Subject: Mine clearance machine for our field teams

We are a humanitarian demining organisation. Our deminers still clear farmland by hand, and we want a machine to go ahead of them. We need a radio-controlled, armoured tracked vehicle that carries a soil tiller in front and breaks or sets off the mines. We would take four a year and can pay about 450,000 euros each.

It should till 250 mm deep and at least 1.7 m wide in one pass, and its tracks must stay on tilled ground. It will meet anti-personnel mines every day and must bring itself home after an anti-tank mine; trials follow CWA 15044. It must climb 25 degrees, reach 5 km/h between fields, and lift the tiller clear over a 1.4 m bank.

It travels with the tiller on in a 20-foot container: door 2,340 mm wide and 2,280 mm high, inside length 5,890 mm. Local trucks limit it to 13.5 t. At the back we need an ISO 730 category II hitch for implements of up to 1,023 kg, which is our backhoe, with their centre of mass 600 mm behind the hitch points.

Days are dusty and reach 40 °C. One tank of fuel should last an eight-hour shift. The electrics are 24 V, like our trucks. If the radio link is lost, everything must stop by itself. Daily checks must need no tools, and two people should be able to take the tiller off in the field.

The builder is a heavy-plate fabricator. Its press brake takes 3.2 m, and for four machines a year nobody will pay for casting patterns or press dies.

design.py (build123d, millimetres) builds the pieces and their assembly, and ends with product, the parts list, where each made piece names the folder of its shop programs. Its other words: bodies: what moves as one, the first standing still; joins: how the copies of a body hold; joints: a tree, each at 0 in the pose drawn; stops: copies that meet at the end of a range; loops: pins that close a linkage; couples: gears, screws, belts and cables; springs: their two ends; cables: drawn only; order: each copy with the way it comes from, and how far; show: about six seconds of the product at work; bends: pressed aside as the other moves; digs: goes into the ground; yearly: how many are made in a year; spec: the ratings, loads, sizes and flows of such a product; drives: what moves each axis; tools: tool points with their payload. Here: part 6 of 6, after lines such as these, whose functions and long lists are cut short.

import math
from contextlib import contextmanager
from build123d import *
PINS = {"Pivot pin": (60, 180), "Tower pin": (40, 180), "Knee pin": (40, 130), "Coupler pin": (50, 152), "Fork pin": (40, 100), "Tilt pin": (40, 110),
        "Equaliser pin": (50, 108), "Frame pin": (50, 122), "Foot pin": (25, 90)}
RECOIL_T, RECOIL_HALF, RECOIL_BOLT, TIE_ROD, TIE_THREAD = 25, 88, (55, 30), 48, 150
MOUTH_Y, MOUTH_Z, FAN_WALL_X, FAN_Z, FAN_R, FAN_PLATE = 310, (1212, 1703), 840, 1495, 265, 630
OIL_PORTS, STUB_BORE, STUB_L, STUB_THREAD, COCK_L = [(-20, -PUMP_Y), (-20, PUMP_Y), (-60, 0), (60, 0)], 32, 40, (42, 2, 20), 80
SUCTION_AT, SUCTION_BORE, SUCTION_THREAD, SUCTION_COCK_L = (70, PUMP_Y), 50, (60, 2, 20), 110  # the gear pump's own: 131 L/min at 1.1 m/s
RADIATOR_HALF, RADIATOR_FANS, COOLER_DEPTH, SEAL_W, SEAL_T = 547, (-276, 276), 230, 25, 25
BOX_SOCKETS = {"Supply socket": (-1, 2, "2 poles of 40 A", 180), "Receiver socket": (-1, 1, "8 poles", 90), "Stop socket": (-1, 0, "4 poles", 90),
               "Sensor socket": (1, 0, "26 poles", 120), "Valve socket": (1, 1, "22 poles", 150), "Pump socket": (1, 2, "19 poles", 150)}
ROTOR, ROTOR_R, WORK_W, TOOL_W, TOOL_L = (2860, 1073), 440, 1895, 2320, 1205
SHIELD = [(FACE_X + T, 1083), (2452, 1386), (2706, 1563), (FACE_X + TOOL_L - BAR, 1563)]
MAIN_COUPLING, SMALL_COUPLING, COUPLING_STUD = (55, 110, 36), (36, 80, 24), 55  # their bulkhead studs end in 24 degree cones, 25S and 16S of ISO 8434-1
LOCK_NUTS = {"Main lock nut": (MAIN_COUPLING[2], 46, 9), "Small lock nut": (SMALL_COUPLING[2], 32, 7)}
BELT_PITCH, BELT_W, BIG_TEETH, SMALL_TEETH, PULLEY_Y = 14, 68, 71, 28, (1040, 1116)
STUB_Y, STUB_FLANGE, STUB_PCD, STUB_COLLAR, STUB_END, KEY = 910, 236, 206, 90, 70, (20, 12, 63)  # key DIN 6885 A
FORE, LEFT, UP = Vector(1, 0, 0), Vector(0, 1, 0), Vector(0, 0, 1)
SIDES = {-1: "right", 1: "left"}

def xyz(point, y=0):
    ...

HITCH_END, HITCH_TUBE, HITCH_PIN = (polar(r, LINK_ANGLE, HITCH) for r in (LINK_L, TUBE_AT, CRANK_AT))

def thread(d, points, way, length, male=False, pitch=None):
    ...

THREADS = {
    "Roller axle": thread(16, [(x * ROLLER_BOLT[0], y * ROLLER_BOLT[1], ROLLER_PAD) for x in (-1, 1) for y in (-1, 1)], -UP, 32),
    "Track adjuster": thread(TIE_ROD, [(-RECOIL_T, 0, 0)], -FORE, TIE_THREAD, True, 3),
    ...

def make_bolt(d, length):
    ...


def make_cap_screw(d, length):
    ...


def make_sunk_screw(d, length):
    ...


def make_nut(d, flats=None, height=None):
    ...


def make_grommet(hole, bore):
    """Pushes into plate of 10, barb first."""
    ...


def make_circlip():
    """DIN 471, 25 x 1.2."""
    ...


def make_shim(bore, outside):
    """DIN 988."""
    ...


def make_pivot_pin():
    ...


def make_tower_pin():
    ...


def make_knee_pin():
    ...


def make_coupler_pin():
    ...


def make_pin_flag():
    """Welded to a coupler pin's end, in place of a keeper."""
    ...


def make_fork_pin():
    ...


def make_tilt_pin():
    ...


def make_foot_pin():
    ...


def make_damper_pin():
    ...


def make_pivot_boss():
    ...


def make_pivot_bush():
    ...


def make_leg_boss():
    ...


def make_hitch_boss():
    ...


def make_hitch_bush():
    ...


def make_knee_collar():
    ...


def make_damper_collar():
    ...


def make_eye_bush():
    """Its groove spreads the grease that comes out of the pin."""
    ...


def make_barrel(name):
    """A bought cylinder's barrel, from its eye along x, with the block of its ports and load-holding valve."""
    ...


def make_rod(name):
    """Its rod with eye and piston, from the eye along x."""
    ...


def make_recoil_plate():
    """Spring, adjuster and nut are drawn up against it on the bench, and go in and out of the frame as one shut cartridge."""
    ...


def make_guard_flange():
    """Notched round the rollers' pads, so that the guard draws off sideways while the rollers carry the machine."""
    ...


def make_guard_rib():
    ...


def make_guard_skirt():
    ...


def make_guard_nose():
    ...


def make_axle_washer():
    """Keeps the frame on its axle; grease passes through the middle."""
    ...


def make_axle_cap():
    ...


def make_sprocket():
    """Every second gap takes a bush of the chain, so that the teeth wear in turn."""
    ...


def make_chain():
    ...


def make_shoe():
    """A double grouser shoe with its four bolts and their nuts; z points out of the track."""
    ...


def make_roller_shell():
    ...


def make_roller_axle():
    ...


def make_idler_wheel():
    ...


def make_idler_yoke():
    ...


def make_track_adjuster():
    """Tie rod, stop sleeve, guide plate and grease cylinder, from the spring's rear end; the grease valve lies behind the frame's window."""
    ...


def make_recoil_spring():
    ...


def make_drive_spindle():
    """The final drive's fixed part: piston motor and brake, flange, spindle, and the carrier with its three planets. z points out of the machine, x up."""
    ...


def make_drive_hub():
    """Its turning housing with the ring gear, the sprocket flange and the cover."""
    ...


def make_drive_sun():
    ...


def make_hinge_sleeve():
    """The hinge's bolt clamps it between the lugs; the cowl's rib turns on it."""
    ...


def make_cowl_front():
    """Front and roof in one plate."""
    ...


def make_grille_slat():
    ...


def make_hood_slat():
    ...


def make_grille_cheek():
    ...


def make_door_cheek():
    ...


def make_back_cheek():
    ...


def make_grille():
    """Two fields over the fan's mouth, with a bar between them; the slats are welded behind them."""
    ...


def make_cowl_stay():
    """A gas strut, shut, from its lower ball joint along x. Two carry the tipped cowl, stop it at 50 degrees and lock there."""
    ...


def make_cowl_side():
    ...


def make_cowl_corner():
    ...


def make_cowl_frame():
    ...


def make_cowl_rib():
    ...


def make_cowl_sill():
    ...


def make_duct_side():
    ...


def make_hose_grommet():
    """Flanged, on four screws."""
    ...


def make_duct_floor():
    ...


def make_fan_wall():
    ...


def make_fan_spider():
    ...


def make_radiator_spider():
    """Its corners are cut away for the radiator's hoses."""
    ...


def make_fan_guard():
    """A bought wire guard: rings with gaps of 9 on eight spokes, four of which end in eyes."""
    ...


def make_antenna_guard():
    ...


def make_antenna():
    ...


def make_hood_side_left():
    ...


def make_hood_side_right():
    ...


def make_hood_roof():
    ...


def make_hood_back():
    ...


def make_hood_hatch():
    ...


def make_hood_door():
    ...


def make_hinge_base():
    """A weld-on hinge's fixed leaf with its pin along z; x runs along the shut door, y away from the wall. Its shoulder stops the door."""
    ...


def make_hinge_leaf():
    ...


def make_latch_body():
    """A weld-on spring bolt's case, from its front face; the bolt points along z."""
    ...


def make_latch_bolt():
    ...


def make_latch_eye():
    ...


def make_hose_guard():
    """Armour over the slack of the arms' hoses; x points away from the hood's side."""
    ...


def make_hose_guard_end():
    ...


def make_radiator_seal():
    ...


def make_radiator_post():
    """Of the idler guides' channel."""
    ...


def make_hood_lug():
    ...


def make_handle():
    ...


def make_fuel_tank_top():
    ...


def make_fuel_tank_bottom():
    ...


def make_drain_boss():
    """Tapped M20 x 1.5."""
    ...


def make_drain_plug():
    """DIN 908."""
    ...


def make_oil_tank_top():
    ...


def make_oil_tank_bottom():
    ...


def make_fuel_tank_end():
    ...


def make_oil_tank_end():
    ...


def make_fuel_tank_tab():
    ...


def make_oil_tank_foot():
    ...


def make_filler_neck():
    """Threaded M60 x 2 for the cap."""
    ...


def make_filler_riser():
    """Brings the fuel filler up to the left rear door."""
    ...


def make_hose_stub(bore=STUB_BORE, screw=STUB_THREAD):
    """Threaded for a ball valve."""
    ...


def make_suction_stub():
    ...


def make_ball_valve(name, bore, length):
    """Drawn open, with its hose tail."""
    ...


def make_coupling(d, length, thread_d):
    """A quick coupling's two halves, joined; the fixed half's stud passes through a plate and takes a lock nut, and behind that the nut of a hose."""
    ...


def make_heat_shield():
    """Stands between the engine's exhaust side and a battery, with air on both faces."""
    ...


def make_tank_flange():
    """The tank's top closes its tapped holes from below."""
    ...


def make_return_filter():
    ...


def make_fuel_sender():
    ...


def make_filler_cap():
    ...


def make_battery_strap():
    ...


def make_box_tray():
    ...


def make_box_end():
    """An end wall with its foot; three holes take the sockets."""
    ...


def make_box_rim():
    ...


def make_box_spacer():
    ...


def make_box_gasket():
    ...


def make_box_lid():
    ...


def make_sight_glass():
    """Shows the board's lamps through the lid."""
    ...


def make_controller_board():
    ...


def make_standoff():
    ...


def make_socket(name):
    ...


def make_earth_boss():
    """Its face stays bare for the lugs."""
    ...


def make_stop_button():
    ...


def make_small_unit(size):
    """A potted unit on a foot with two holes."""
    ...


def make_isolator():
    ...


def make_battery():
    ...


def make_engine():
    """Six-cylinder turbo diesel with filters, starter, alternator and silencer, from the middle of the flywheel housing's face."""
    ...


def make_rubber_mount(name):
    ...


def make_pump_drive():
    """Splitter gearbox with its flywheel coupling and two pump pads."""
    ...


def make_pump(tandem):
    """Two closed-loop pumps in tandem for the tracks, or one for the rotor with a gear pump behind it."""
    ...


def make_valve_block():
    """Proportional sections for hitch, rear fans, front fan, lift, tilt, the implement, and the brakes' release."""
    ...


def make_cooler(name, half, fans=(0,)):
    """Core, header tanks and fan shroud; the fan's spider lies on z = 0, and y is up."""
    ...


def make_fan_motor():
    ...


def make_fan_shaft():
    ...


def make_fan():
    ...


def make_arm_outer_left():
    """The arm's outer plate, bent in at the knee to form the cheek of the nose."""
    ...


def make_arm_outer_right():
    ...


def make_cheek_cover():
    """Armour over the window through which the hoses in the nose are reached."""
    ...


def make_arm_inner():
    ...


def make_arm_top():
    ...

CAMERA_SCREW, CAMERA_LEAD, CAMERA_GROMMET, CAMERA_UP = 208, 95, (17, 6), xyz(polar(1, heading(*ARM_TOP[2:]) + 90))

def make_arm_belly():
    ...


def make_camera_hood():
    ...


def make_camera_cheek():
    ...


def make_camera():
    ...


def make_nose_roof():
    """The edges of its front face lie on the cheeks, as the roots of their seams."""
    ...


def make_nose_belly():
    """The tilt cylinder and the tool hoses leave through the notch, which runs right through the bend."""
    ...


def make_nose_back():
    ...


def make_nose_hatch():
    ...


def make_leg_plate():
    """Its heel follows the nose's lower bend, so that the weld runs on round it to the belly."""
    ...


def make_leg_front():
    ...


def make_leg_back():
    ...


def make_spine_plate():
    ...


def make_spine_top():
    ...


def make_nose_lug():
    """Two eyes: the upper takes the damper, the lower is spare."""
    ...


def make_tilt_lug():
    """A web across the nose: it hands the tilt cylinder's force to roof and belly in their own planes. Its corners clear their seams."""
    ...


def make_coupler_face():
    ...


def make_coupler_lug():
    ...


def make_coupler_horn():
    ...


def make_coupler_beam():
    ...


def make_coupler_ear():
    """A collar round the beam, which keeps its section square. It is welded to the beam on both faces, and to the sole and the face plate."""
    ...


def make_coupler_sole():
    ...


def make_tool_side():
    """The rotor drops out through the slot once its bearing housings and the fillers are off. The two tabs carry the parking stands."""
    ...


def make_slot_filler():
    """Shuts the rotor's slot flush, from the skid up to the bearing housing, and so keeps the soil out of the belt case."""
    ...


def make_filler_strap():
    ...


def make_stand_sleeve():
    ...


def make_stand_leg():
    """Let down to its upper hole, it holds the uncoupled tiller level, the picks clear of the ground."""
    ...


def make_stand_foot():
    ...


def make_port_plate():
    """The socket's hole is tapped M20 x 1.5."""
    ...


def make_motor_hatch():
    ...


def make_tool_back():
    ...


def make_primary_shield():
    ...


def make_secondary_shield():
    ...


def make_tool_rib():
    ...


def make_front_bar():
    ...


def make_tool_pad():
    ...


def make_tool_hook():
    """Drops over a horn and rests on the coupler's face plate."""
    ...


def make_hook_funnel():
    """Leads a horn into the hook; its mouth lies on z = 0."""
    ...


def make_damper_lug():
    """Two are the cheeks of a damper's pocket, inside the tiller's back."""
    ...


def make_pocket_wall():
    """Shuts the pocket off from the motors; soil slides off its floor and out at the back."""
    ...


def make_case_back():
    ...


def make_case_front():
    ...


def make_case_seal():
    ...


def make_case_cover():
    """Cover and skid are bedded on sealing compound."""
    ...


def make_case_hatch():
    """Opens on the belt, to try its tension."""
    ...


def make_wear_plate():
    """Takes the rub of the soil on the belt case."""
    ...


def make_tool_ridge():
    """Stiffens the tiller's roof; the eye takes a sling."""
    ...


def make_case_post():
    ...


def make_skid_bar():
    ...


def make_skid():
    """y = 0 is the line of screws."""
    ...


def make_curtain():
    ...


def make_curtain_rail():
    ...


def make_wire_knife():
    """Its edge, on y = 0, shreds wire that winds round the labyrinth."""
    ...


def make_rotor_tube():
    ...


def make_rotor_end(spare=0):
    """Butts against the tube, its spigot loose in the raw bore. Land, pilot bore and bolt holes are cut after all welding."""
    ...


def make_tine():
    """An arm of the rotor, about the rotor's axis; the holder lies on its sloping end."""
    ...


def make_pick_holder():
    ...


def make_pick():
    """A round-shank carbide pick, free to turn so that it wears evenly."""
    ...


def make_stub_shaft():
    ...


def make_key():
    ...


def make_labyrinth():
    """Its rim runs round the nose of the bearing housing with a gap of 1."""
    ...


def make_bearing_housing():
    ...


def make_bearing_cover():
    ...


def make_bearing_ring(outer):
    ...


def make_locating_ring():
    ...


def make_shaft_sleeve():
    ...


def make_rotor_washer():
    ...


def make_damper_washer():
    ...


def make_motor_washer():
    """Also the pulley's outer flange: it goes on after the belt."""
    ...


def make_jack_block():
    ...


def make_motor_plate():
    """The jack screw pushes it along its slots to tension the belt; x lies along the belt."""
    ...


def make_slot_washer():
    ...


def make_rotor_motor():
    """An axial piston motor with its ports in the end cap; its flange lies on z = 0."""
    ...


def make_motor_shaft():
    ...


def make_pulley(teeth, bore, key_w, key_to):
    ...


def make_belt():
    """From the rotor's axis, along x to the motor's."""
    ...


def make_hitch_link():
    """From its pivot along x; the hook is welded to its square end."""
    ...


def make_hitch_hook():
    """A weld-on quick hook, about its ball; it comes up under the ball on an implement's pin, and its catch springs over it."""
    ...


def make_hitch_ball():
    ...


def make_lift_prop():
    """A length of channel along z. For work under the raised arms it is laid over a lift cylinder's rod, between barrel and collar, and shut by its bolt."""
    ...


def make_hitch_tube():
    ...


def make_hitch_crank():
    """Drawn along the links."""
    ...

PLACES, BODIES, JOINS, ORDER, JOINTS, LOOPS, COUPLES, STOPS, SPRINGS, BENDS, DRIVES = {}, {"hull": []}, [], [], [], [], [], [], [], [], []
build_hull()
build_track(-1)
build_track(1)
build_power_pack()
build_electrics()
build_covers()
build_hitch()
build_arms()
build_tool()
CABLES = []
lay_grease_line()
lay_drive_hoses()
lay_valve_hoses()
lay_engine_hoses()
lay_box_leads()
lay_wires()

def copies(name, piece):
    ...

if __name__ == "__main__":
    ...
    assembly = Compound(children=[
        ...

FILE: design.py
        *copies("Track adjuster", make_track_adjuster()),  # Track adjuster
        *copies("Recoil spring", make_recoil_spring()),  # Recoil spring
        *copies("Recoil plate", make_recoil_plate()),  # Recoil plate
        *copies("Adjuster nut", make_nut(TIE_ROD, 75, 38)),  # Adjuster nut
        *copies("Bolt M12x45", make_bolt(12, 45)),  # Bolt M12x45
        *copies("Idler yoke", make_idler_yoke()),  # Idler yoke
        *copies("Idler wheel", make_idler_wheel()),  # Idler wheel
        *copies("Drive spindle", make_drive_spindle()),  # Drive spindle
        *copies("Drive hub", make_drive_hub()),  # Drive hub
        *copies("Drive sun", make_drive_sun()),  # Drive sun
        *copies("Bolt M16x45", make_bolt(16, 45)),  # Bolt M16x45
        *copies("Sprocket", make_sprocket()),  # Sprocket
        *copies("Roller axle", make_roller_axle()),  # Roller axle
        *copies("Roller shell", make_roller_shell()),  # Roller shell
        *copies("Bolt M16x40", make_bolt(16, 40)),  # Bolt M16x40
        *copies("Guard flange", make_guard_flange()),  # Guard flange
        *copies("Guard skirt", make_guard_skirt()),  # Guard skirt
        *copies("Guard nose", make_guard_nose()),  # Guard nose
        *copies("Guard rib", make_guard_rib()),  # Guard rib
        *copies("Nut M16", make_nut(16)),  # Nut M16
        *copies("Bolt M16x35", make_bolt(16, 35)),  # Bolt M16x35
        *copies("Axle washer", make_axle_washer()),  # Axle washer
        *copies("Bolt M12x40", make_bolt(12, 40)),  # Bolt M12x40
        *copies("Axle cap", make_axle_cap()),  # Axle cap
        *copies("Bolt M8x25", make_bolt(8, 25)),  # Bolt M8x25
        *copies("Track chain", make_chain()),  # Track chain
        *copies("Track shoe", make_shoe()),  # Track shoe
        *copies("Fuel tank bottom", make_fuel_tank_bottom()),  # Fuel tank bottom
        *copies("Fuel tank top", make_fuel_tank_top()),  # Fuel tank top
        *copies("Fuel tank end", make_fuel_tank_end()),  # Fuel tank end
        *copies("Filler riser", make_filler_riser()),  # Filler riser
        *copies("Filler neck", make_filler_neck()),  # Filler neck
        *copies("Tank flange", make_tank_flange()),  # Tank flange
        *copies("Fuel tank tab", make_fuel_tank_tab()),  # Fuel tank tab
        *copies("Drain boss", make_drain_boss()),  # Drain boss
        *copies("Drain plug", make_drain_plug()),  # Drain plug
        *copies("Filler cap", make_filler_cap()),  # Filler cap
        *copies("Fuel sender", make_fuel_sender()),  # Fuel sender
        *copies("Bolt M8x20", make_bolt(8, 20)),  # Bolt M8x20
        *copies("Engine mount", make_rubber_mount("Engine mount")),  # Engine mount
        *copies("Engine", make_engine()),  # Engine
        *copies("Pump drive", make_pump_drive()),  # Pump drive
        *copies("Bolt M10x30", make_bolt(10, 30)),  # Bolt M10x30
        *copies("Travel pumps", make_pump(True)),  # Travel pumps
        *copies("Rotor pump", make_pump(False)),  # Rotor pump
        *copies("Oil tank bottom", make_oil_tank_bottom()),  # Oil tank bottom
        *copies("Oil tank top", make_oil_tank_top()),  # Oil tank top
        *copies("Oil tank end", make_oil_tank_end()),  # Oil tank end
        *copies("Hose stub", make_hose_stub()),  # Hose stub
        *copies("Ball valve", make_ball_valve("Ball valve", STUB_BORE, COCK_L)),  # Ball valve
        *copies("Suction stub", make_suction_stub()),  # Suction stub
        *copies("Suction valve", make_ball_valve("Suction valve", SUCTION_BORE, SUCTION_COCK_L)),  # Suction valve
        *copies("Oil tank foot", make_oil_tank_foot()),  # Oil tank foot
        *copies("Return filter", make_return_filter()),  # Return filter
        *copies("Bolt M12x25", make_bolt(12, 25)),  # Bolt M12x25
        *copies("Valve block", make_valve_block()),  # Valve block
        *copies("Bolt M10x25", make_bolt(10, 25)),  # Bolt M10x25
        *copies("Radiator", make_cooler("Radiator", RADIATOR_HALF, RADIATOR_FANS)),  # Radiator
        *copies("Radiator spider", make_radiator_spider()),  # Radiator spider
        *copies("Fan motor", make_fan_motor()),  # Fan motor
        *copies("Fan shaft", make_fan_shaft()),  # Fan shaft
        *copies("Fan", make_fan()),  # Fan
        *copies("Fan guard", make_fan_guard()),  # Fan guard
        *copies("Radiator seal", make_radiator_seal()),  # Radiator seal
        *copies("Radiator post", make_radiator_post()),  # Radiator post
        *copies("Radiator mount", make_rubber_mount("Radiator mount")),  # Radiator mount
        *copies("Bolt M16x30", make_bolt(16, 30)),  # Bolt M16x30
        *copies("Earth boss", make_earth_boss()),  # Earth boss
        *copies("Bolt M12x30", make_bolt(12, 30)),  # Bolt M12x30
        *copies("Heat shield", make_heat_shield()),  # Heat shield
        *copies("Bolt M8x16", make_bolt(8, 16)),  # Bolt M8x16
        *copies("Battery", make_battery()),  # Battery
        *copies("Battery strap", make_battery_strap()),  # Battery strap
        *copies("Bolt M10x220", make_bolt(10, 220)),  # Bolt M10x220
        *copies("Isolator", make_isolator()),  # Isolator
        *copies("Radio receiver", make_small_unit((160, 110, 75))),  # Radio receiver
        *copies("Hull sensor", make_small_unit((60, 70, 35))),  # Hull sensor
        *copies("Box tray", make_box_tray()),  # Box tray
        *copies("Box end", make_box_end()),  # Box end
        *copies("Box rim", make_box_rim()),  # Box rim
        *copies("Box spacer", make_box_spacer()),  # Box spacer
        *copies("Standoff", make_standoff()),  # Standoff
        *copies("Controller board", make_controller_board()),  # Controller board
        *copies("Cap screw M4x8", make_cap_screw(4, 8)),  # Cap screw M4x8
        *copies("Socket", make_socket("Socket")),  # Socket
        *copies("Supply socket", make_socket("Supply socket")),  # Supply socket
        *copies("Receiver socket", make_socket("Receiver socket")),  # Receiver socket
        *copies("Stop socket", make_socket("Stop socket")),  # Stop socket
        *copies("Sensor socket", make_socket("Sensor socket")),  # Sensor socket
        *copies("Valve socket", make_socket("Valve socket")),  # Valve socket
        *copies("Pump socket", make_socket("Pump socket")),  # Pump socket
        *copies("Box gasket", make_box_gasket()),  # Box gasket
        *copies("Box lid", make_box_lid()),  # Box lid
        *copies("Sight glass", make_sight_glass()),  # Sight glass
        *copies("Bolt M6x12", make_bolt(6, 12)),  # Bolt M6x12
        *copies("Stop button", make_stop_button()),  # Stop button
        *copies("Cowl stay", make_cowl_stay()),  # Cowl stay
        *copies("Cowl frame", make_cowl_frame()),  # Cowl frame
        *copies("Cowl front", make_cowl_front()),  # Cowl front
        *copies("Duct floor", make_duct_floor()),  # Duct floor
        *copies("Fan wall", make_fan_wall()),  # Fan wall
        *copies("Duct side", make_duct_side()),  # Duct side
        *copies("Cowl side", make_cowl_side()),  # Cowl side
        *copies("Cowl corner", make_cowl_corner()),  # Cowl corner
        *copies("Cowl rib", make_cowl_rib()),  # Cowl rib
        *copies("Cowl sill", make_cowl_sill()),  # Cowl sill
        *copies("Hinge sleeve", make_hinge_sleeve()),  # Hinge sleeve
        *copies("Hose grommet", make_hose_grommet()),  # Hose grommet
        *copies("Bolt M10x16", make_bolt(10, 16)),  # Bolt M10x16
        *copies("Antenna", make_antenna()),  # Antenna
        *copies("Antenna guard", make_antenna_guard()),  # Antenna guard
        *copies("Bolt M8x30", make_bolt(8, 30)),  # Bolt M8x30
        *copies("Oil cooler", make_cooler("Oil cooler", FAN_PLATE / 2)),  # Oil cooler
        *copies("Fan spider", make_fan_spider()),  # Fan spider
        *copies("Bolt M10x40", make_bolt(10, 40)),  # Bolt M10x40
        *copies("Grille", make_grille()),  # Grille
        *copies("Grille slat", make_grille_slat()),  # Grille slat
        *copies("Grille cheek", make_grille_cheek()),  # Grille cheek
        *copies("Bolt M20x60", make_bolt(20, 60)),  # Bolt M20x60
        *copies("Nut M20", make_nut(20)),  # Nut M20
        *copies("Hood roof", make_hood_roof()),  # Hood roof
        *copies("Hood side right", make_hood_side_right()),  # Hood side right
        *copies("Hood side left", make_hood_side_left()),  # Hood side left
        *copies("Hood back", make_hood_back()),  # Hood back
        *copies("Hood slat", make_hood_slat()),  # Hood slat
        *copies("Back cheek", make_back_cheek()),  # Back cheek
        *copies("Door cheek", make_door_cheek()),  # Door cheek
        *copies("Hood lug", make_hood_lug()),  # Hood lug
        *copies("Hose guard", make_hose_guard()),  # Hose guard
        *copies("Hose guard end", make_hose_guard_end()),  # Hose guard end
        *copies("Hood door", make_hood_door()),  # Hood door
        *copies("Handle", make_handle()),  # Handle
        *copies("Hinge base", make_hinge_base()),  # Hinge base
        *copies("Hinge leaf", make_hinge_leaf()),  # Hinge leaf
        *copies("Latch body", make_latch_body()),  # Latch body
        *copies("Latch bolt", make_latch_bolt()),  # Latch bolt
        *copies("Latch eye", make_latch_eye()),  # Latch eye
        *copies("Hood hatch", make_hood_hatch()),  # Hood hatch
        *copies("Hitch tube", make_hitch_tube()),  # Hitch tube
        *copies("Hitch crank", make_hitch_crank()),  # Hitch crank
        *copies("Hitch link", make_hitch_link()),  # Hitch link
        *copies("Hitch boss", make_hitch_boss()),  # Hitch boss
        *copies("Hitch bush", make_hitch_bush()),  # Hitch bush
        *copies("Hitch hook", make_hitch_hook()),  # Hitch hook
        *copies("Hitch ball", make_hitch_ball()),  # Hitch ball
        *copies("Hitch shim", make_shim(40, 50)),  # Hitch shim
        *copies("Fork pin", make_fork_pin()),  # Fork pin
        *copies("Hitch barrel", make_barrel("Hitch")),  # Hitch barrel
        *copies("Hitch rod", make_rod("Hitch")),  # Hitch rod
        *copies("Small coupling", make_coupling(*SMALL_COUPLING)),  # Small coupling
        *copies("Lift prop", make_lift_prop()),  # Lift prop
        *copies("Bolt M10x85", make_bolt(10, 85)),  # Bolt M10x85
        *copies("Nut M10", make_nut(10)),  # Nut M10
        *copies("Nose back", make_nose_back()),  # Nose back
        *copies("Tilt lug", make_tilt_lug()),  # Tilt lug
        *copies("Nose belly", make_nose_belly()),  # Nose belly
        *copies("Nose roof", make_nose_roof()),  # Nose roof
        *copies("Arm inner", make_arm_inner()),  # Arm inner
        *copies("Knee collar", make_knee_collar()),  # Knee collar
        *copies("Arm top", make_arm_top()),  # Arm top
        *copies("Arm belly", make_arm_belly()),  # Arm belly
        *copies("Arm outer right", make_arm_outer_right()),  # Arm outer right
        *copies("Pivot boss", make_pivot_boss()),  # Pivot boss
        *copies("Camera cheek", make_camera_cheek()),  # Camera cheek
        *copies("Camera hood", make_camera_hood()),  # Camera hood
        *copies("Leg plate", make_leg_plate()),  # Leg plate
        *copies("Leg front", make_leg_front()),  # Leg front
        *copies("Leg back", make_leg_back()),  # Leg back
        *copies("Leg boss", make_leg_boss()),  # Leg boss
        *copies("Nose lug", make_nose_lug()),  # Nose lug
        *copies("Arm outer left", make_arm_outer_left()),  # Arm outer left
        *copies("Spine plate", make_spine_plate()),  # Spine plate
        *copies("Spine top", make_spine_top()),  # Spine top
        *copies("Pivot bush", make_pivot_bush()),  # Pivot bush
        *copies("Cable grommet", make_grommet(*CAMERA_GROMMET)),  # Cable grommet
        *copies("Camera", make_camera()),  # Camera
        *copies("Lift sensor", make_small_unit((60, 70, 35))),  # Lift sensor
        *copies("Pivot shim", make_shim(60, 75)),  # Pivot shim
        *copies("Pivot pin", make_pivot_pin()),  # Pivot pin
        *copies("Lift barrel", make_barrel("Lift")),  # Lift barrel
        *copies("Lift rod", make_rod("Lift")),  # Lift rod
        *copies("Eye bush", make_eye_bush()),  # Eye bush
        *copies("Tower pin", make_tower_pin()),  # Tower pin
        *copies("Knee pin", make_knee_pin()),  # Knee pin
        *copies("Tilt barrel", make_barrel("Tilt")),  # Tilt barrel
        *copies("Tilt rod", make_rod("Tilt")),  # Tilt rod
        *copies("Coupler face", make_coupler_face()),  # Coupler face
        *copies("Coupler beam", make_coupler_beam()),  # Coupler beam
        *copies("Coupler horn", make_coupler_horn()),  # Coupler horn
        *copies("Coupler ear", make_coupler_ear()),  # Coupler ear
        *copies("Tilt pin", make_tilt_pin()),  # Tilt pin
        *copies("Coupler sole", make_coupler_sole()),  # Coupler sole
        *copies("Coupler lug", make_coupler_lug()),  # Coupler lug
        *copies("Coupler shim", make_shim(50, 62)),  # Coupler shim
        *copies("Coupler pin", make_coupler_pin()),  # Coupler pin
        *copies("Pin flag", make_pin_flag()),  # Pin flag
        *copies("Nose hatch", make_nose_hatch()),  # Nose hatch
        *copies("Cheek cover", make_cheek_cover()),  # Cheek cover
        *copies("Tool back", make_tool_back()),  # Tool back
        *copies("Tool pad", make_tool_pad()),  # Tool pad
        *copies("Tool rib", make_tool_rib()),  # Tool rib
        *copies("Primary shield", make_primary_shield()),  # Primary shield
        *copies("Front bar", make_front_bar()),  # Front bar
        *copies("Tool ridge", make_tool_ridge()),  # Tool ridge
        *copies("Tool hook", make_tool_hook()),  # Tool hook
        *copies("Hook funnel", make_hook_funnel()),  # Hook funnel
        *copies("Damper lug", make_damper_lug()),  # Damper lug
        *copies("Pocket wall", make_pocket_wall()),  # Pocket wall
        *copies("Damper collar", make_damper_collar()),  # Damper collar
        *copies("Foot pin", make_foot_pin()),  # Foot pin
        *copies("Tool side", make_tool_side()),  # Tool side
        *copies("Case back", make_case_back()),  # Case back
        *copies("Case front", make_case_front()),  # Case front
        *copies("Case post", make_case_post()),  # Case post
        *copies("Case seal", make_case_seal()),  # Case seal
        *copies("Jack block", make_jack_block()),  # Jack block
        *copies("Skid bar", make_skid_bar()),  # Skid bar
        *copies("Stand sleeve", make_stand_sleeve()),  # Stand sleeve
        *copies("Stand leg", make_stand_leg()),  # Stand leg
        *copies("Stand foot", make_stand_foot()),  # Stand foot
        *copies("Secondary shield", make_secondary_shield()),  # Secondary shield
        *copies("Sunk screw M12x20", make_sunk_screw(12, 20)),  # Sunk screw M12x20
        *copies("Wire knife", make_wire_knife()),  # Wire knife
        *copies("Curtain", make_curtain()),  # Curtain
        *copies("Curtain rail", make_curtain_rail()),  # Curtain rail
        *copies("Rotor tube", make_rotor_tube()),  # Rotor tube
        *copies("Rotor end", make_rotor_end()),  # Rotor end
        *copies("Tine", make_tine()),  # Tine
        *copies("Pick holder", make_pick_holder()),  # Pick holder
        *copies("Pick", make_pick()),  # Pick
        *copies("Circlip", make_circlip()),  # Circlip
        *copies("Stub shaft", make_stub_shaft()),  # Stub shaft
        *copies("Labyrinth", make_labyrinth()),  # Labyrinth
        *copies("Cap screw M16x50", make_cap_screw(16, 50)),  # Cap screw M16x50
        *copies("Slot filler", make_slot_filler()),  # Slot filler
        *copies("Filler strap", make_filler_strap()),  # Filler strap
        *copies("Bearing housing", make_bearing_housing()),  # Bearing housing
        *copies("Locating ring", make_locating_ring()),  # Locating ring
        *copies("Bearing outer ring", make_bearing_ring(True)),  # Bearing outer ring
        *copies("Bearing inner ring", make_bearing_ring(False)),  # Bearing inner ring
        *copies("Shaft sleeve", make_shaft_sleeve()),  # Shaft sleeve
        *copies("Bearing cover", make_bearing_cover()),  # Bearing cover
        *copies("Bolt M16x55", make_bolt(16, 55)),  # Bolt M16x55
        *copies("Key", make_key()),  # Key
        *copies("Rotor pulley", make_pulley(BIG_TEETH, STUB_END, KEY[0], STUB_END / 2 + 4.9)),  # Rotor pulley
        *copies("Rotor washer", make_rotor_washer()),  # Rotor washer
        *copies("Rotor motor", make_rotor_motor()),  # Rotor motor
        *copies("Motor shaft", make_motor_shaft()),  # Motor shaft
        *copies("Motor plate", make_motor_plate()),  # Motor plate
        *copies("Cap screw M12x35", make_cap_screw(12, 35)),  # Cap screw M12x35
        *copies("Slot washer", make_slot_washer()),  # Slot washer
        *copies("Bolt M12x35", make_bolt(12, 35)),  # Bolt M12x35
        *copies("Nut M12", make_nut(12)),  # Nut M12
        *copies("Bolt M12x55", make_bolt(12, 55)),  # Bolt M12x55
        *copies("Motor pulley", make_pulley(SMALL_TEETH, 40, 12, 23.3)),  # Motor pulley
        *copies("Belt", make_belt()),  # Belt
        *copies("Motor washer", make_motor_washer()),  # Motor washer
        *copies("Case cover", make_case_cover()),  # Case cover
        *copies("Wear plate", make_wear_plate()),  # Wear plate
        *copies("Case hatch", make_case_hatch()),  # Case hatch
        *copies("Bolt M8x12", make_bolt(8, 12)),  # Bolt M8x12
        *copies("Skid", make_skid()),  # Skid
        *copies("Sunk screw M12x35", make_sunk_screw(12, 35)),  # Sunk screw M12x35
        *copies("Motor hatch", make_motor_hatch()),  # Motor hatch
        *copies("Port plate", make_port_plate()),  # Port plate
        *copies("Main coupling", make_coupling(*MAIN_COUPLING)),  # Main coupling
        *copies("Main lock nut", make_nut(*LOCK_NUTS["Main lock nut"])),  # Main lock nut
        *copies("Small lock nut", make_nut(*LOCK_NUTS["Small lock nut"])),  # Small lock nut
        *copies("Bolt M20x45", make_bolt(20, 45)),  # Bolt M20x45
        *copies("Damper barrel", make_barrel("Damper")),  # Damper barrel
        *copies("Damper rod", make_rod("Damper")),  # Damper rod
        *copies("Damper pin", make_damper_pin()),  # Damper pin
        *copies("Damper washer", make_damper_washer()),  # Damper washer
    ])

WHITE, GREY, DARK, RED, BLACK = "#e6e4dd paint", "#6f7d86 paint", "#3b332e paint", "#a81e1a paint", "#1d1d1f paint"
ARMOUR, S355, S235 = "wear steel 450 HB", "structural steel S355", "mild steel S235"


def made(material, finish, names):
    return {name: {"folder": name.lower().replace(" ", "_"), "material": material, "finish": finish} for name in names.split(", ")}


def bought(what, finish, material="steel", **kilos):
    """A unit, with the mass of each of its parts where the drawn outside doesn't give it."""
    names = {key.replace("_", " "): kg for key, kg in kilos.items()}
    return {name: {"bought": what, "finish": finish[k] if isinstance(finish, tuple) else finish, "material": material, **({"grams": round(kg * 1000)} if kg else {}),
                   **({"threads": THREADS[name]} if name in THREADS else {})} for k, (name, kg) in enumerate(names.items())}


STANDARD = {"Bolt": "ISO4017", "Cap screw": "ISO4762", "Sunk screw": "ISO10642", "Nut": "ISO4032"}
PIECES = {
    **made(ARMOUR, GREY, "Hull floor, Hull side right, Hull side left, Chin corner, Bow, Rear wall, Stern floor, Stern side, Stern, Frame top, Frame side, Guard skirt, "
                         "Equaliser, Guard nose, Axle doubler, Belly cover, Bow rib, "
                         "Tool back, Primary shield, Secondary shield, Case back, Case front, Case cover, Case hatch, Wear plate, Skid, Motor hatch, Pocket wall"),
    **made(ARMOUR, WHITE, "Cowl front, Cowl side, Cowl corner, Cowl sill, Hood roof, Hood side right, Hood side left, Hood back, Hood hatch, Hood door, Arm outer right, "
                          "Arm outer left, "
                          "Arm inner, Arm top, Arm belly, Nose back, Nose belly, Nose roof, Nose hatch, Leg front, Leg back, Spine plate, Spine top, Mid bulkhead, "
                          "Grille, Hose guard, Hose guard end, Cheek cover, Grille slat, Hood slat, Grille cheek, Door cheek, Back cheek"),
    **made(ARMOUR, BLACK, "Sprocket, Wire knife"),
    **made(S355, GREY, "Beam bulkhead, Axle tube, Engine bracket, Rear deck, Front deck, Hitch lug, Hitch head, Tower knee, Tower collar, Tower floor, "
                       "Beam boss, Beam eye, Spring seat, Carrier bracket, Drive plate, Drive rib, Axle boss, Flange, Gusset, Roller beam, Keel plate, Hull frame, Tower frame, "
                       "Bow liner, Chin liner, Idler guide, Guide rib, Lashing cone, Jack pad, Guard rib, Axle cap, Hitch tube, Hitch crank, Hitch link, "
                       "Hitch boss, Tool pad, Tool rib, Tool ridge, Front bar, Tool hook, Damper lug, Tool side, Case post, Skid bar, Curtain rail, Battery tray, "
                       "Motor plate, Jack block, Bearing housing, Bearing cover, Hood lug, Guard flange, Equaliser lug, Cap ring, Recoil plate, "
                       "Slot filler, Filler strap, Stand sleeve, Stand leg, Stand foot, Port plate, Hook funnel, Damper collar, Axle seat, Port collar, Long guide, "
                       "Radiator post, Earth boss, Stern brace"),
    **made(S355, WHITE, "Tower plate, Tower back, Cowl frame, Cowl rib, Fan wall, Duct floor, Duct side, Fan spider, Tilt lug, Knee collar, Pivot boss, Leg plate, Leg boss, "
                        "Nose lug, Camera cheek, Tower wall, Tower tie, Tower top, Radiator spider, Latch eye"),
    **made(S355, DARK, "Hinge lug, Coupler face, Coupler beam, Coupler horn, Coupler ear, Coupler sole, Coupler lug, Pin flag"),
    **made(S355, RED, "Rotor tube, Rotor end, Labyrinth, Lift prop"),
    **made(ARMOUR, RED, "Tine"),
    **made("alloy steel 42CrMo4", RED, "Pick holder"),
    **made(S355, "zinc steel", "Keeper, Locating ring, Hinge sleeve, Axle washer, Rotor washer, Motor washer, Damper washer, Shaft sleeve, Battery strap"),
    **made(S235, GREY, "Fuel tank top, Fuel tank bottom, Fuel tank end, Fuel tank tab, Oil tank top, Oil tank bottom, Oil tank end, Oil tank foot, "
                       "Drain boss, Filler neck, Filler riser, Hose stub, Suction stub, Tank flange, Box tray, Box end, Box rim, Box spacer, Box lid"),
    **made(S235, WHITE, "Handle, Camera hood"),
    **made("alloy steel 42CrMo4", "blackened steel", ", ".join(PINS) + ", Damper pin, Stub shaft"),
    **made("alloy steel 42CrMo4", GREY, "Stub axle"),
    **made("phosphor bronze", "phosphor bronze", "Axle bush, Pivot bush, Leg bush, Hitch bush"),
    **made("acetal (POM)", "white plastic", "Antenna guard"),
    **made("rubber EPDM", "black rubber", "Curtain, Box gasket"),
    **made("rubber NBR", "black rubber", "Case seal"),
    **made("foam", "black rubber", "Radiator seal"),
    **made("stainless steel 304", "stainless steel", "Heat shield"),
    **made("FR4", "green plastic", "Controller board"),
    **bought("track group: chain of 160 pitch with 42 bolted double grouser shoes 400 wide", ("#262322 paint", "#6e675c paint"), Track_chain=0, Track_shoe=0),
    **bought("track roller 130, oil filled, with face seals", BLACK, Roller_axle=0, Roller_shell=0),
    **bought("track idler 540 with yoke, oil filled, with face seals", BLACK, Idler_yoke=0, Idler_wheel=0),
    **bought("grease track adjuster", BLACK, Track_adjuster=0),
    **bought("slotted nut M48x3", "zinc steel", Adjuster_nut=0),
    **bought("recoil compression spring 174 x 42, 13 active coils, ground ends, free length 810", BLACK, "spring steel", Recoil_spring=65),
    **bought("sealed spherical plain bearing GE 50 ES-2RS, 50 x 75 x 35", "steel", Ball_race=0, Equaliser_ball=0),
    **bought("circlip DIN 472 75 x 2.5", "blackened steel", "spring steel", Race_clip=0),
    **bought("final drive: piston motor 38/70 cc that shifts by its own pressure, disc brake and planetary gearbox 50:1", ("#1258b8 paint", "#1258b8 paint", "steel"),
        Drive_spindle=0, Drive_hub=0, Drive_sun=0),
    **bought("rubber bellows with cuffs of 152 and 110", "black rubber", "rubber NBR", Port_seal=0, Seal_cuff=0),
    **bought("worm-drive hose clamp DIN 3017 140-160 x 12", "stainless steel", "stainless steel 304", Collar_clamp=0),
    **bought("worm-drive hose clamp DIN 3017 100-120 x 12", "stainless steel", "stainless steel 304", Neck_clamp=0),
    **bought("dowel pin ISO 8735 16 x 60", "steel", Axle_dowel=0),
    **bought("hardened washer DIN 6340 13 x 35 x 5", "blackened steel", Slot_washer=0),
    **bought("diesel engine 6.8 L, 186 kW, SAE 3, with lagged silencer, 24 V starter and alternator, and an energise-to-run input", "#2f5a2c paint", "cast iron", Engine=780),
    **bought("rubber engine mount 100 x 50 M16", "black rubber", "rubber NR", Engine_mount=1.2),
    **bought("rubber mount 100 x 50 M16, 55 Shore A", "black rubber", "rubber NR", Radiator_mount=1.2),
    **bought("pump splitter drive SAE 3 to 2 x SAE C", BLACK, "cast iron", Pump_drive=110),
    **bought("tandem closed-loop piston pump 2 x 55 cc, 24 V control", BLACK, "cast iron", Travel_pumps=88),
    **bought("closed-loop piston pump 130 cc with gear pump 63 cc, 24 V control", BLACK, "cast iron", Rotor_pump=92),
    **bought("proportional valve block, seven sections, 24 V, with float on the lift and a reducing valve of 30 bar for the brakes", BLACK, "cast iron", Valve_block=42),
    **bought("oil cooler 630 with shroud", "#8a8f8c paint", "aluminium", Oil_cooler=48),
    **bought("radiator and charge air cooler with shroud for two fans", BLACK, "aluminium", Radiator=105),
    **bought("hydraulic gear motor 14 cc, reversible", ("#b5b070 paint", "steel"), Fan_motor=7, Fan_shaft=0),
    **bought("axial fan 510, seven blades", "#9aa39a plastic", "PA6-GF30", Fan=3),
    **bought("wire fan guard 550", "zinc steel", Fan_guard=0),
    **bought("tank-top return filter 150 L/min, with seal and a 24 V CAN sender for level and temperature", BLACK, "aluminium", Return_filter=3.5),
    **bought("fuel pick-up and return with seal and a 24 V CAN level sender", "black plastic", "aluminium", Fuel_sender=1),
    **bought("grease nipple DIN 71412 A M10x1", "zinc steel", Grease_nipple=0),

    **bought("flanged hose grommet 19", "black plastic", "PA6", Hose_grommet=0),
    **bought("locking gas strut 28/14, 1900 N, 925 to 1175 long, with ball joints M12", BLACK, Cowl_stay=1.8),
    **bought("weld-on hinge 80 with a stop and a hold-open catch at 110 degrees", WHITE, Hinge_base=0, Hinge_leaf=0),
    **bought("weld-on spring bolt 16", "zinc steel", Latch_body=0, Latch_bolt=0),
    **bought("ball valve DN32, M42x2 with seal, and hose tail", "brass", "brass", Ball_valve=0),
    **bought("ball valve DN50, M60x2 with seal, and hose tail", "brass", "brass", Suction_valve=0),
    **bought("screw plug DIN 908 M20x1.5, with seal", "zinc steel", Drain_plug=0),
    **bought("flat-face quick coupling DN12, ISO 16028, bulkhead stud M24x1.5", "zinc steel", Small_coupling=0),
    **bought("bulkhead lock nut M24x1.5, ISO 8434-1", "zinc steel", Small_lock_nut=0),
    **bought("weld-on quick hook with ball, ISO 730 category II", (GREY, "zinc steel"), Hitch_hook=0, Hitch_ball=0),
    **bought("shim DIN 988 60 x 75 x 2", "steel", Pivot_shim=0),
    **bought("shim DIN 988 50 x 62 x 2", "steel", Coupler_shim=0),
    **bought("screw-to-connect flat-face coupling DN19, 420 bar, bulkhead stud M36x2", "zinc steel", Main_coupling=0),
    **bought("bulkhead lock nut M36x2, ISO 8434-1", "zinc steel", Main_lock_nut=0),
    **bought("shim DIN 988 40 x 50 x 2", "steel", Hitch_shim=0),
    **bought("grommet 17 x 6 x 10", "black rubber", "rubber EPDM", Cable_grommet=0),
    **bought("sight glass M20x1.5, with seal", "clear", "PC", Sight_glass=0),
    **bought("breather cap M60x2 with seal and a pressure and vacuum valve of 0.07 bar", "black plastic", "aluminium", Filler_cap=0.2),
    **bought("battery 12 V 120 Ah", "black plastic", "PP", Battery=35),
    **bought("battery isolator 24 V 250 A with 30 A fuse", "red plastic", "PA6", Isolator=0.6),
    **bought("radio remote receiver 24 V, CAN, PL d", "#d8a818 plastic", "PA6", Radio_receiver=1.5),
    **bought("inclination sensor 24 V, CAN", "black plastic", "aluminium", Lift_sensor=0.3),
    **bought("inclination sensor 24 V, CAN, two axes", "black plastic", "aluminium", Hull_sensor=0.3),
    **bought("camera 24 V with video transmitter", "black plastic", "aluminium", Camera=0.2),
    **bought("stub antenna 433 MHz", "black plastic", "brass", Antenna=0.06),
    **bought("circular military socket, 6 poles, keyed at 120 degrees, M20x1.5, with seal", "#4a4d35 paint", "aluminium", Socket=0.05),
    **bought("emergency stop button 24 V, two channels", "red plastic", "PA6", Stop_button=0.08),
    **bought("hexagon spacer M4 x 12, male and female", "brass", "brass", Standoff=0),
    **bought("hydraulic cylinder 90/50 x 510, 250 bar, with hardened bushes and a load-holding valve that the float opens", ("#51687a paint", "chrome", "steel"),
        Lift_barrel=0, Lift_rod=0, Eye_bush=0),
    **bought("hydraulic cylinder 100/50 x 240, 250 bar, with load-holding valve and 24 V CAN stroke sensor", (GREY, "chrome"), Tilt_barrel=0, Tilt_rod=0),
    **bought("hydraulic cylinder 100/50 x 240 short, 250 bar, with load-holding valve and 24 V CAN stroke sensor", (GREY, "chrome"), Hitch_barrel=0, Hitch_rod=0),
    **bought("hydraulic damper 40/22 x 285", (WHITE, "chrome"), Damper_barrel=0, Damper_rod=0),
    **bought("hydraulic piston motor 90 cc, flange ISO 3019-2 140 B4, with speed pickup", (BLACK, "steel"), Rotor_motor=32, Motor_shaft=0),
    **bought("sealed spherical roller bearing BS2-2216, 80 x 140 x 40", "steel", Bearing_outer_ring=1.3, Bearing_inner_ring=1.1),
    **bought("toothed pulley 14M, 71 teeth", "blackened steel", Rotor_pulley=0),
    **bought("toothed pulley 14M, 28 teeth", "blackened steel", Motor_pulley=0),
    **bought("carbon cord toothed belt 14M-1890-68", "black rubber", "rubber CR", Belt=1),
    **bought("parallel key DIN 6885 A 20 x 12 x 63", "steel", Key=0),
    **bought("round-shank pick 25, tungsten carbide tip", "steel", Pick=0),
    **bought("circlip DIN 471 25 x 1.2", "blackened steel", "spring steel", Circlip=0),
    **{name: {"bought": f"{STANDARD[name.rpartition(' ')[0]]} {name.rpartition(' ')[2]}"} for name in PLACES if name.rpartition(" ")[0] in STANDARD},
}
for name, (_, _, poles, key) in BOX_SOCKETS.items():
    PIECES |= bought(f"circular military socket, {poles}, keyed at {key} degrees, M{THREADS[name][0]['d']}x1.5, with seal", "#4a4d35 paint", "aluminium", **{name: 0.05})
PIECES["Circlip"]["flexible"] = PIECES["Race clip"]["flexible"] = True
PIECES["Filler neck"]["threads"] = thread(60, [(0, 0, 55)], -UP, 20, True, 2)
for name, (major, pitch, run) in (("Hose stub", STUB_THREAD), ("Suction stub", SUCTION_THREAD)):
    PIECES[name]["threads"] = thread(major, [(0, 0, STUB_L)], -UP, run, True, pitch)


def at_work(seconds, turns, drive, steady=False, **joints):
    spin = {name: 360 * turns * ratio for name, ratio in (("rotor", 1), ("front fan", 2), ("right rear fan", 2), ("left rear fan", 2))}
    return {"move": {**joints, **spin, **{f"{word} track": drive for word in SIDES.values()}}, "seconds": seconds, **({"steady": True} if steady else {})}


product = {
    "name": "Digger D-250 tracked demining robot",
    "yearly": 4,
    "pieces": PIECES,
    "bodies": BODIES,
    "joins": JOINS,
    "joints": JOINTS,
    "stops": STOPS,
    "loops": LOOPS,
    "couples": COUPLES,
    "springs": SPRINGS,
    "bends": BENDS,
    "drives": DRIVES,
    "tools": [{"on": "Primary shield-1", "at": [ROTOR[0], 0, SHIELD[2][1]], "payload_kg": 300},
              {"on": "Hitch tube-1", "at": list(xyz(HITCH_END)), "payload_kg": 1023}],  # the backhoe
    "cables": CABLES,
    "order": ORDER,
    "digs": BODIES["rotor"],
    "show": [at_work(1.5, 1, 0, lift=28, tilt=-28), at_work(2, 3, 360, steady=True), at_work(2, 4, 180, lift=-45, tilt=25, hitch=42), at_work(1, 4, 180, lift=0, tilt=0, hitch=0)],
    "spec": {"grams": 11910000, "size": [None, TOOL_W, None], "volts": 24, "run_hours": 8},
}
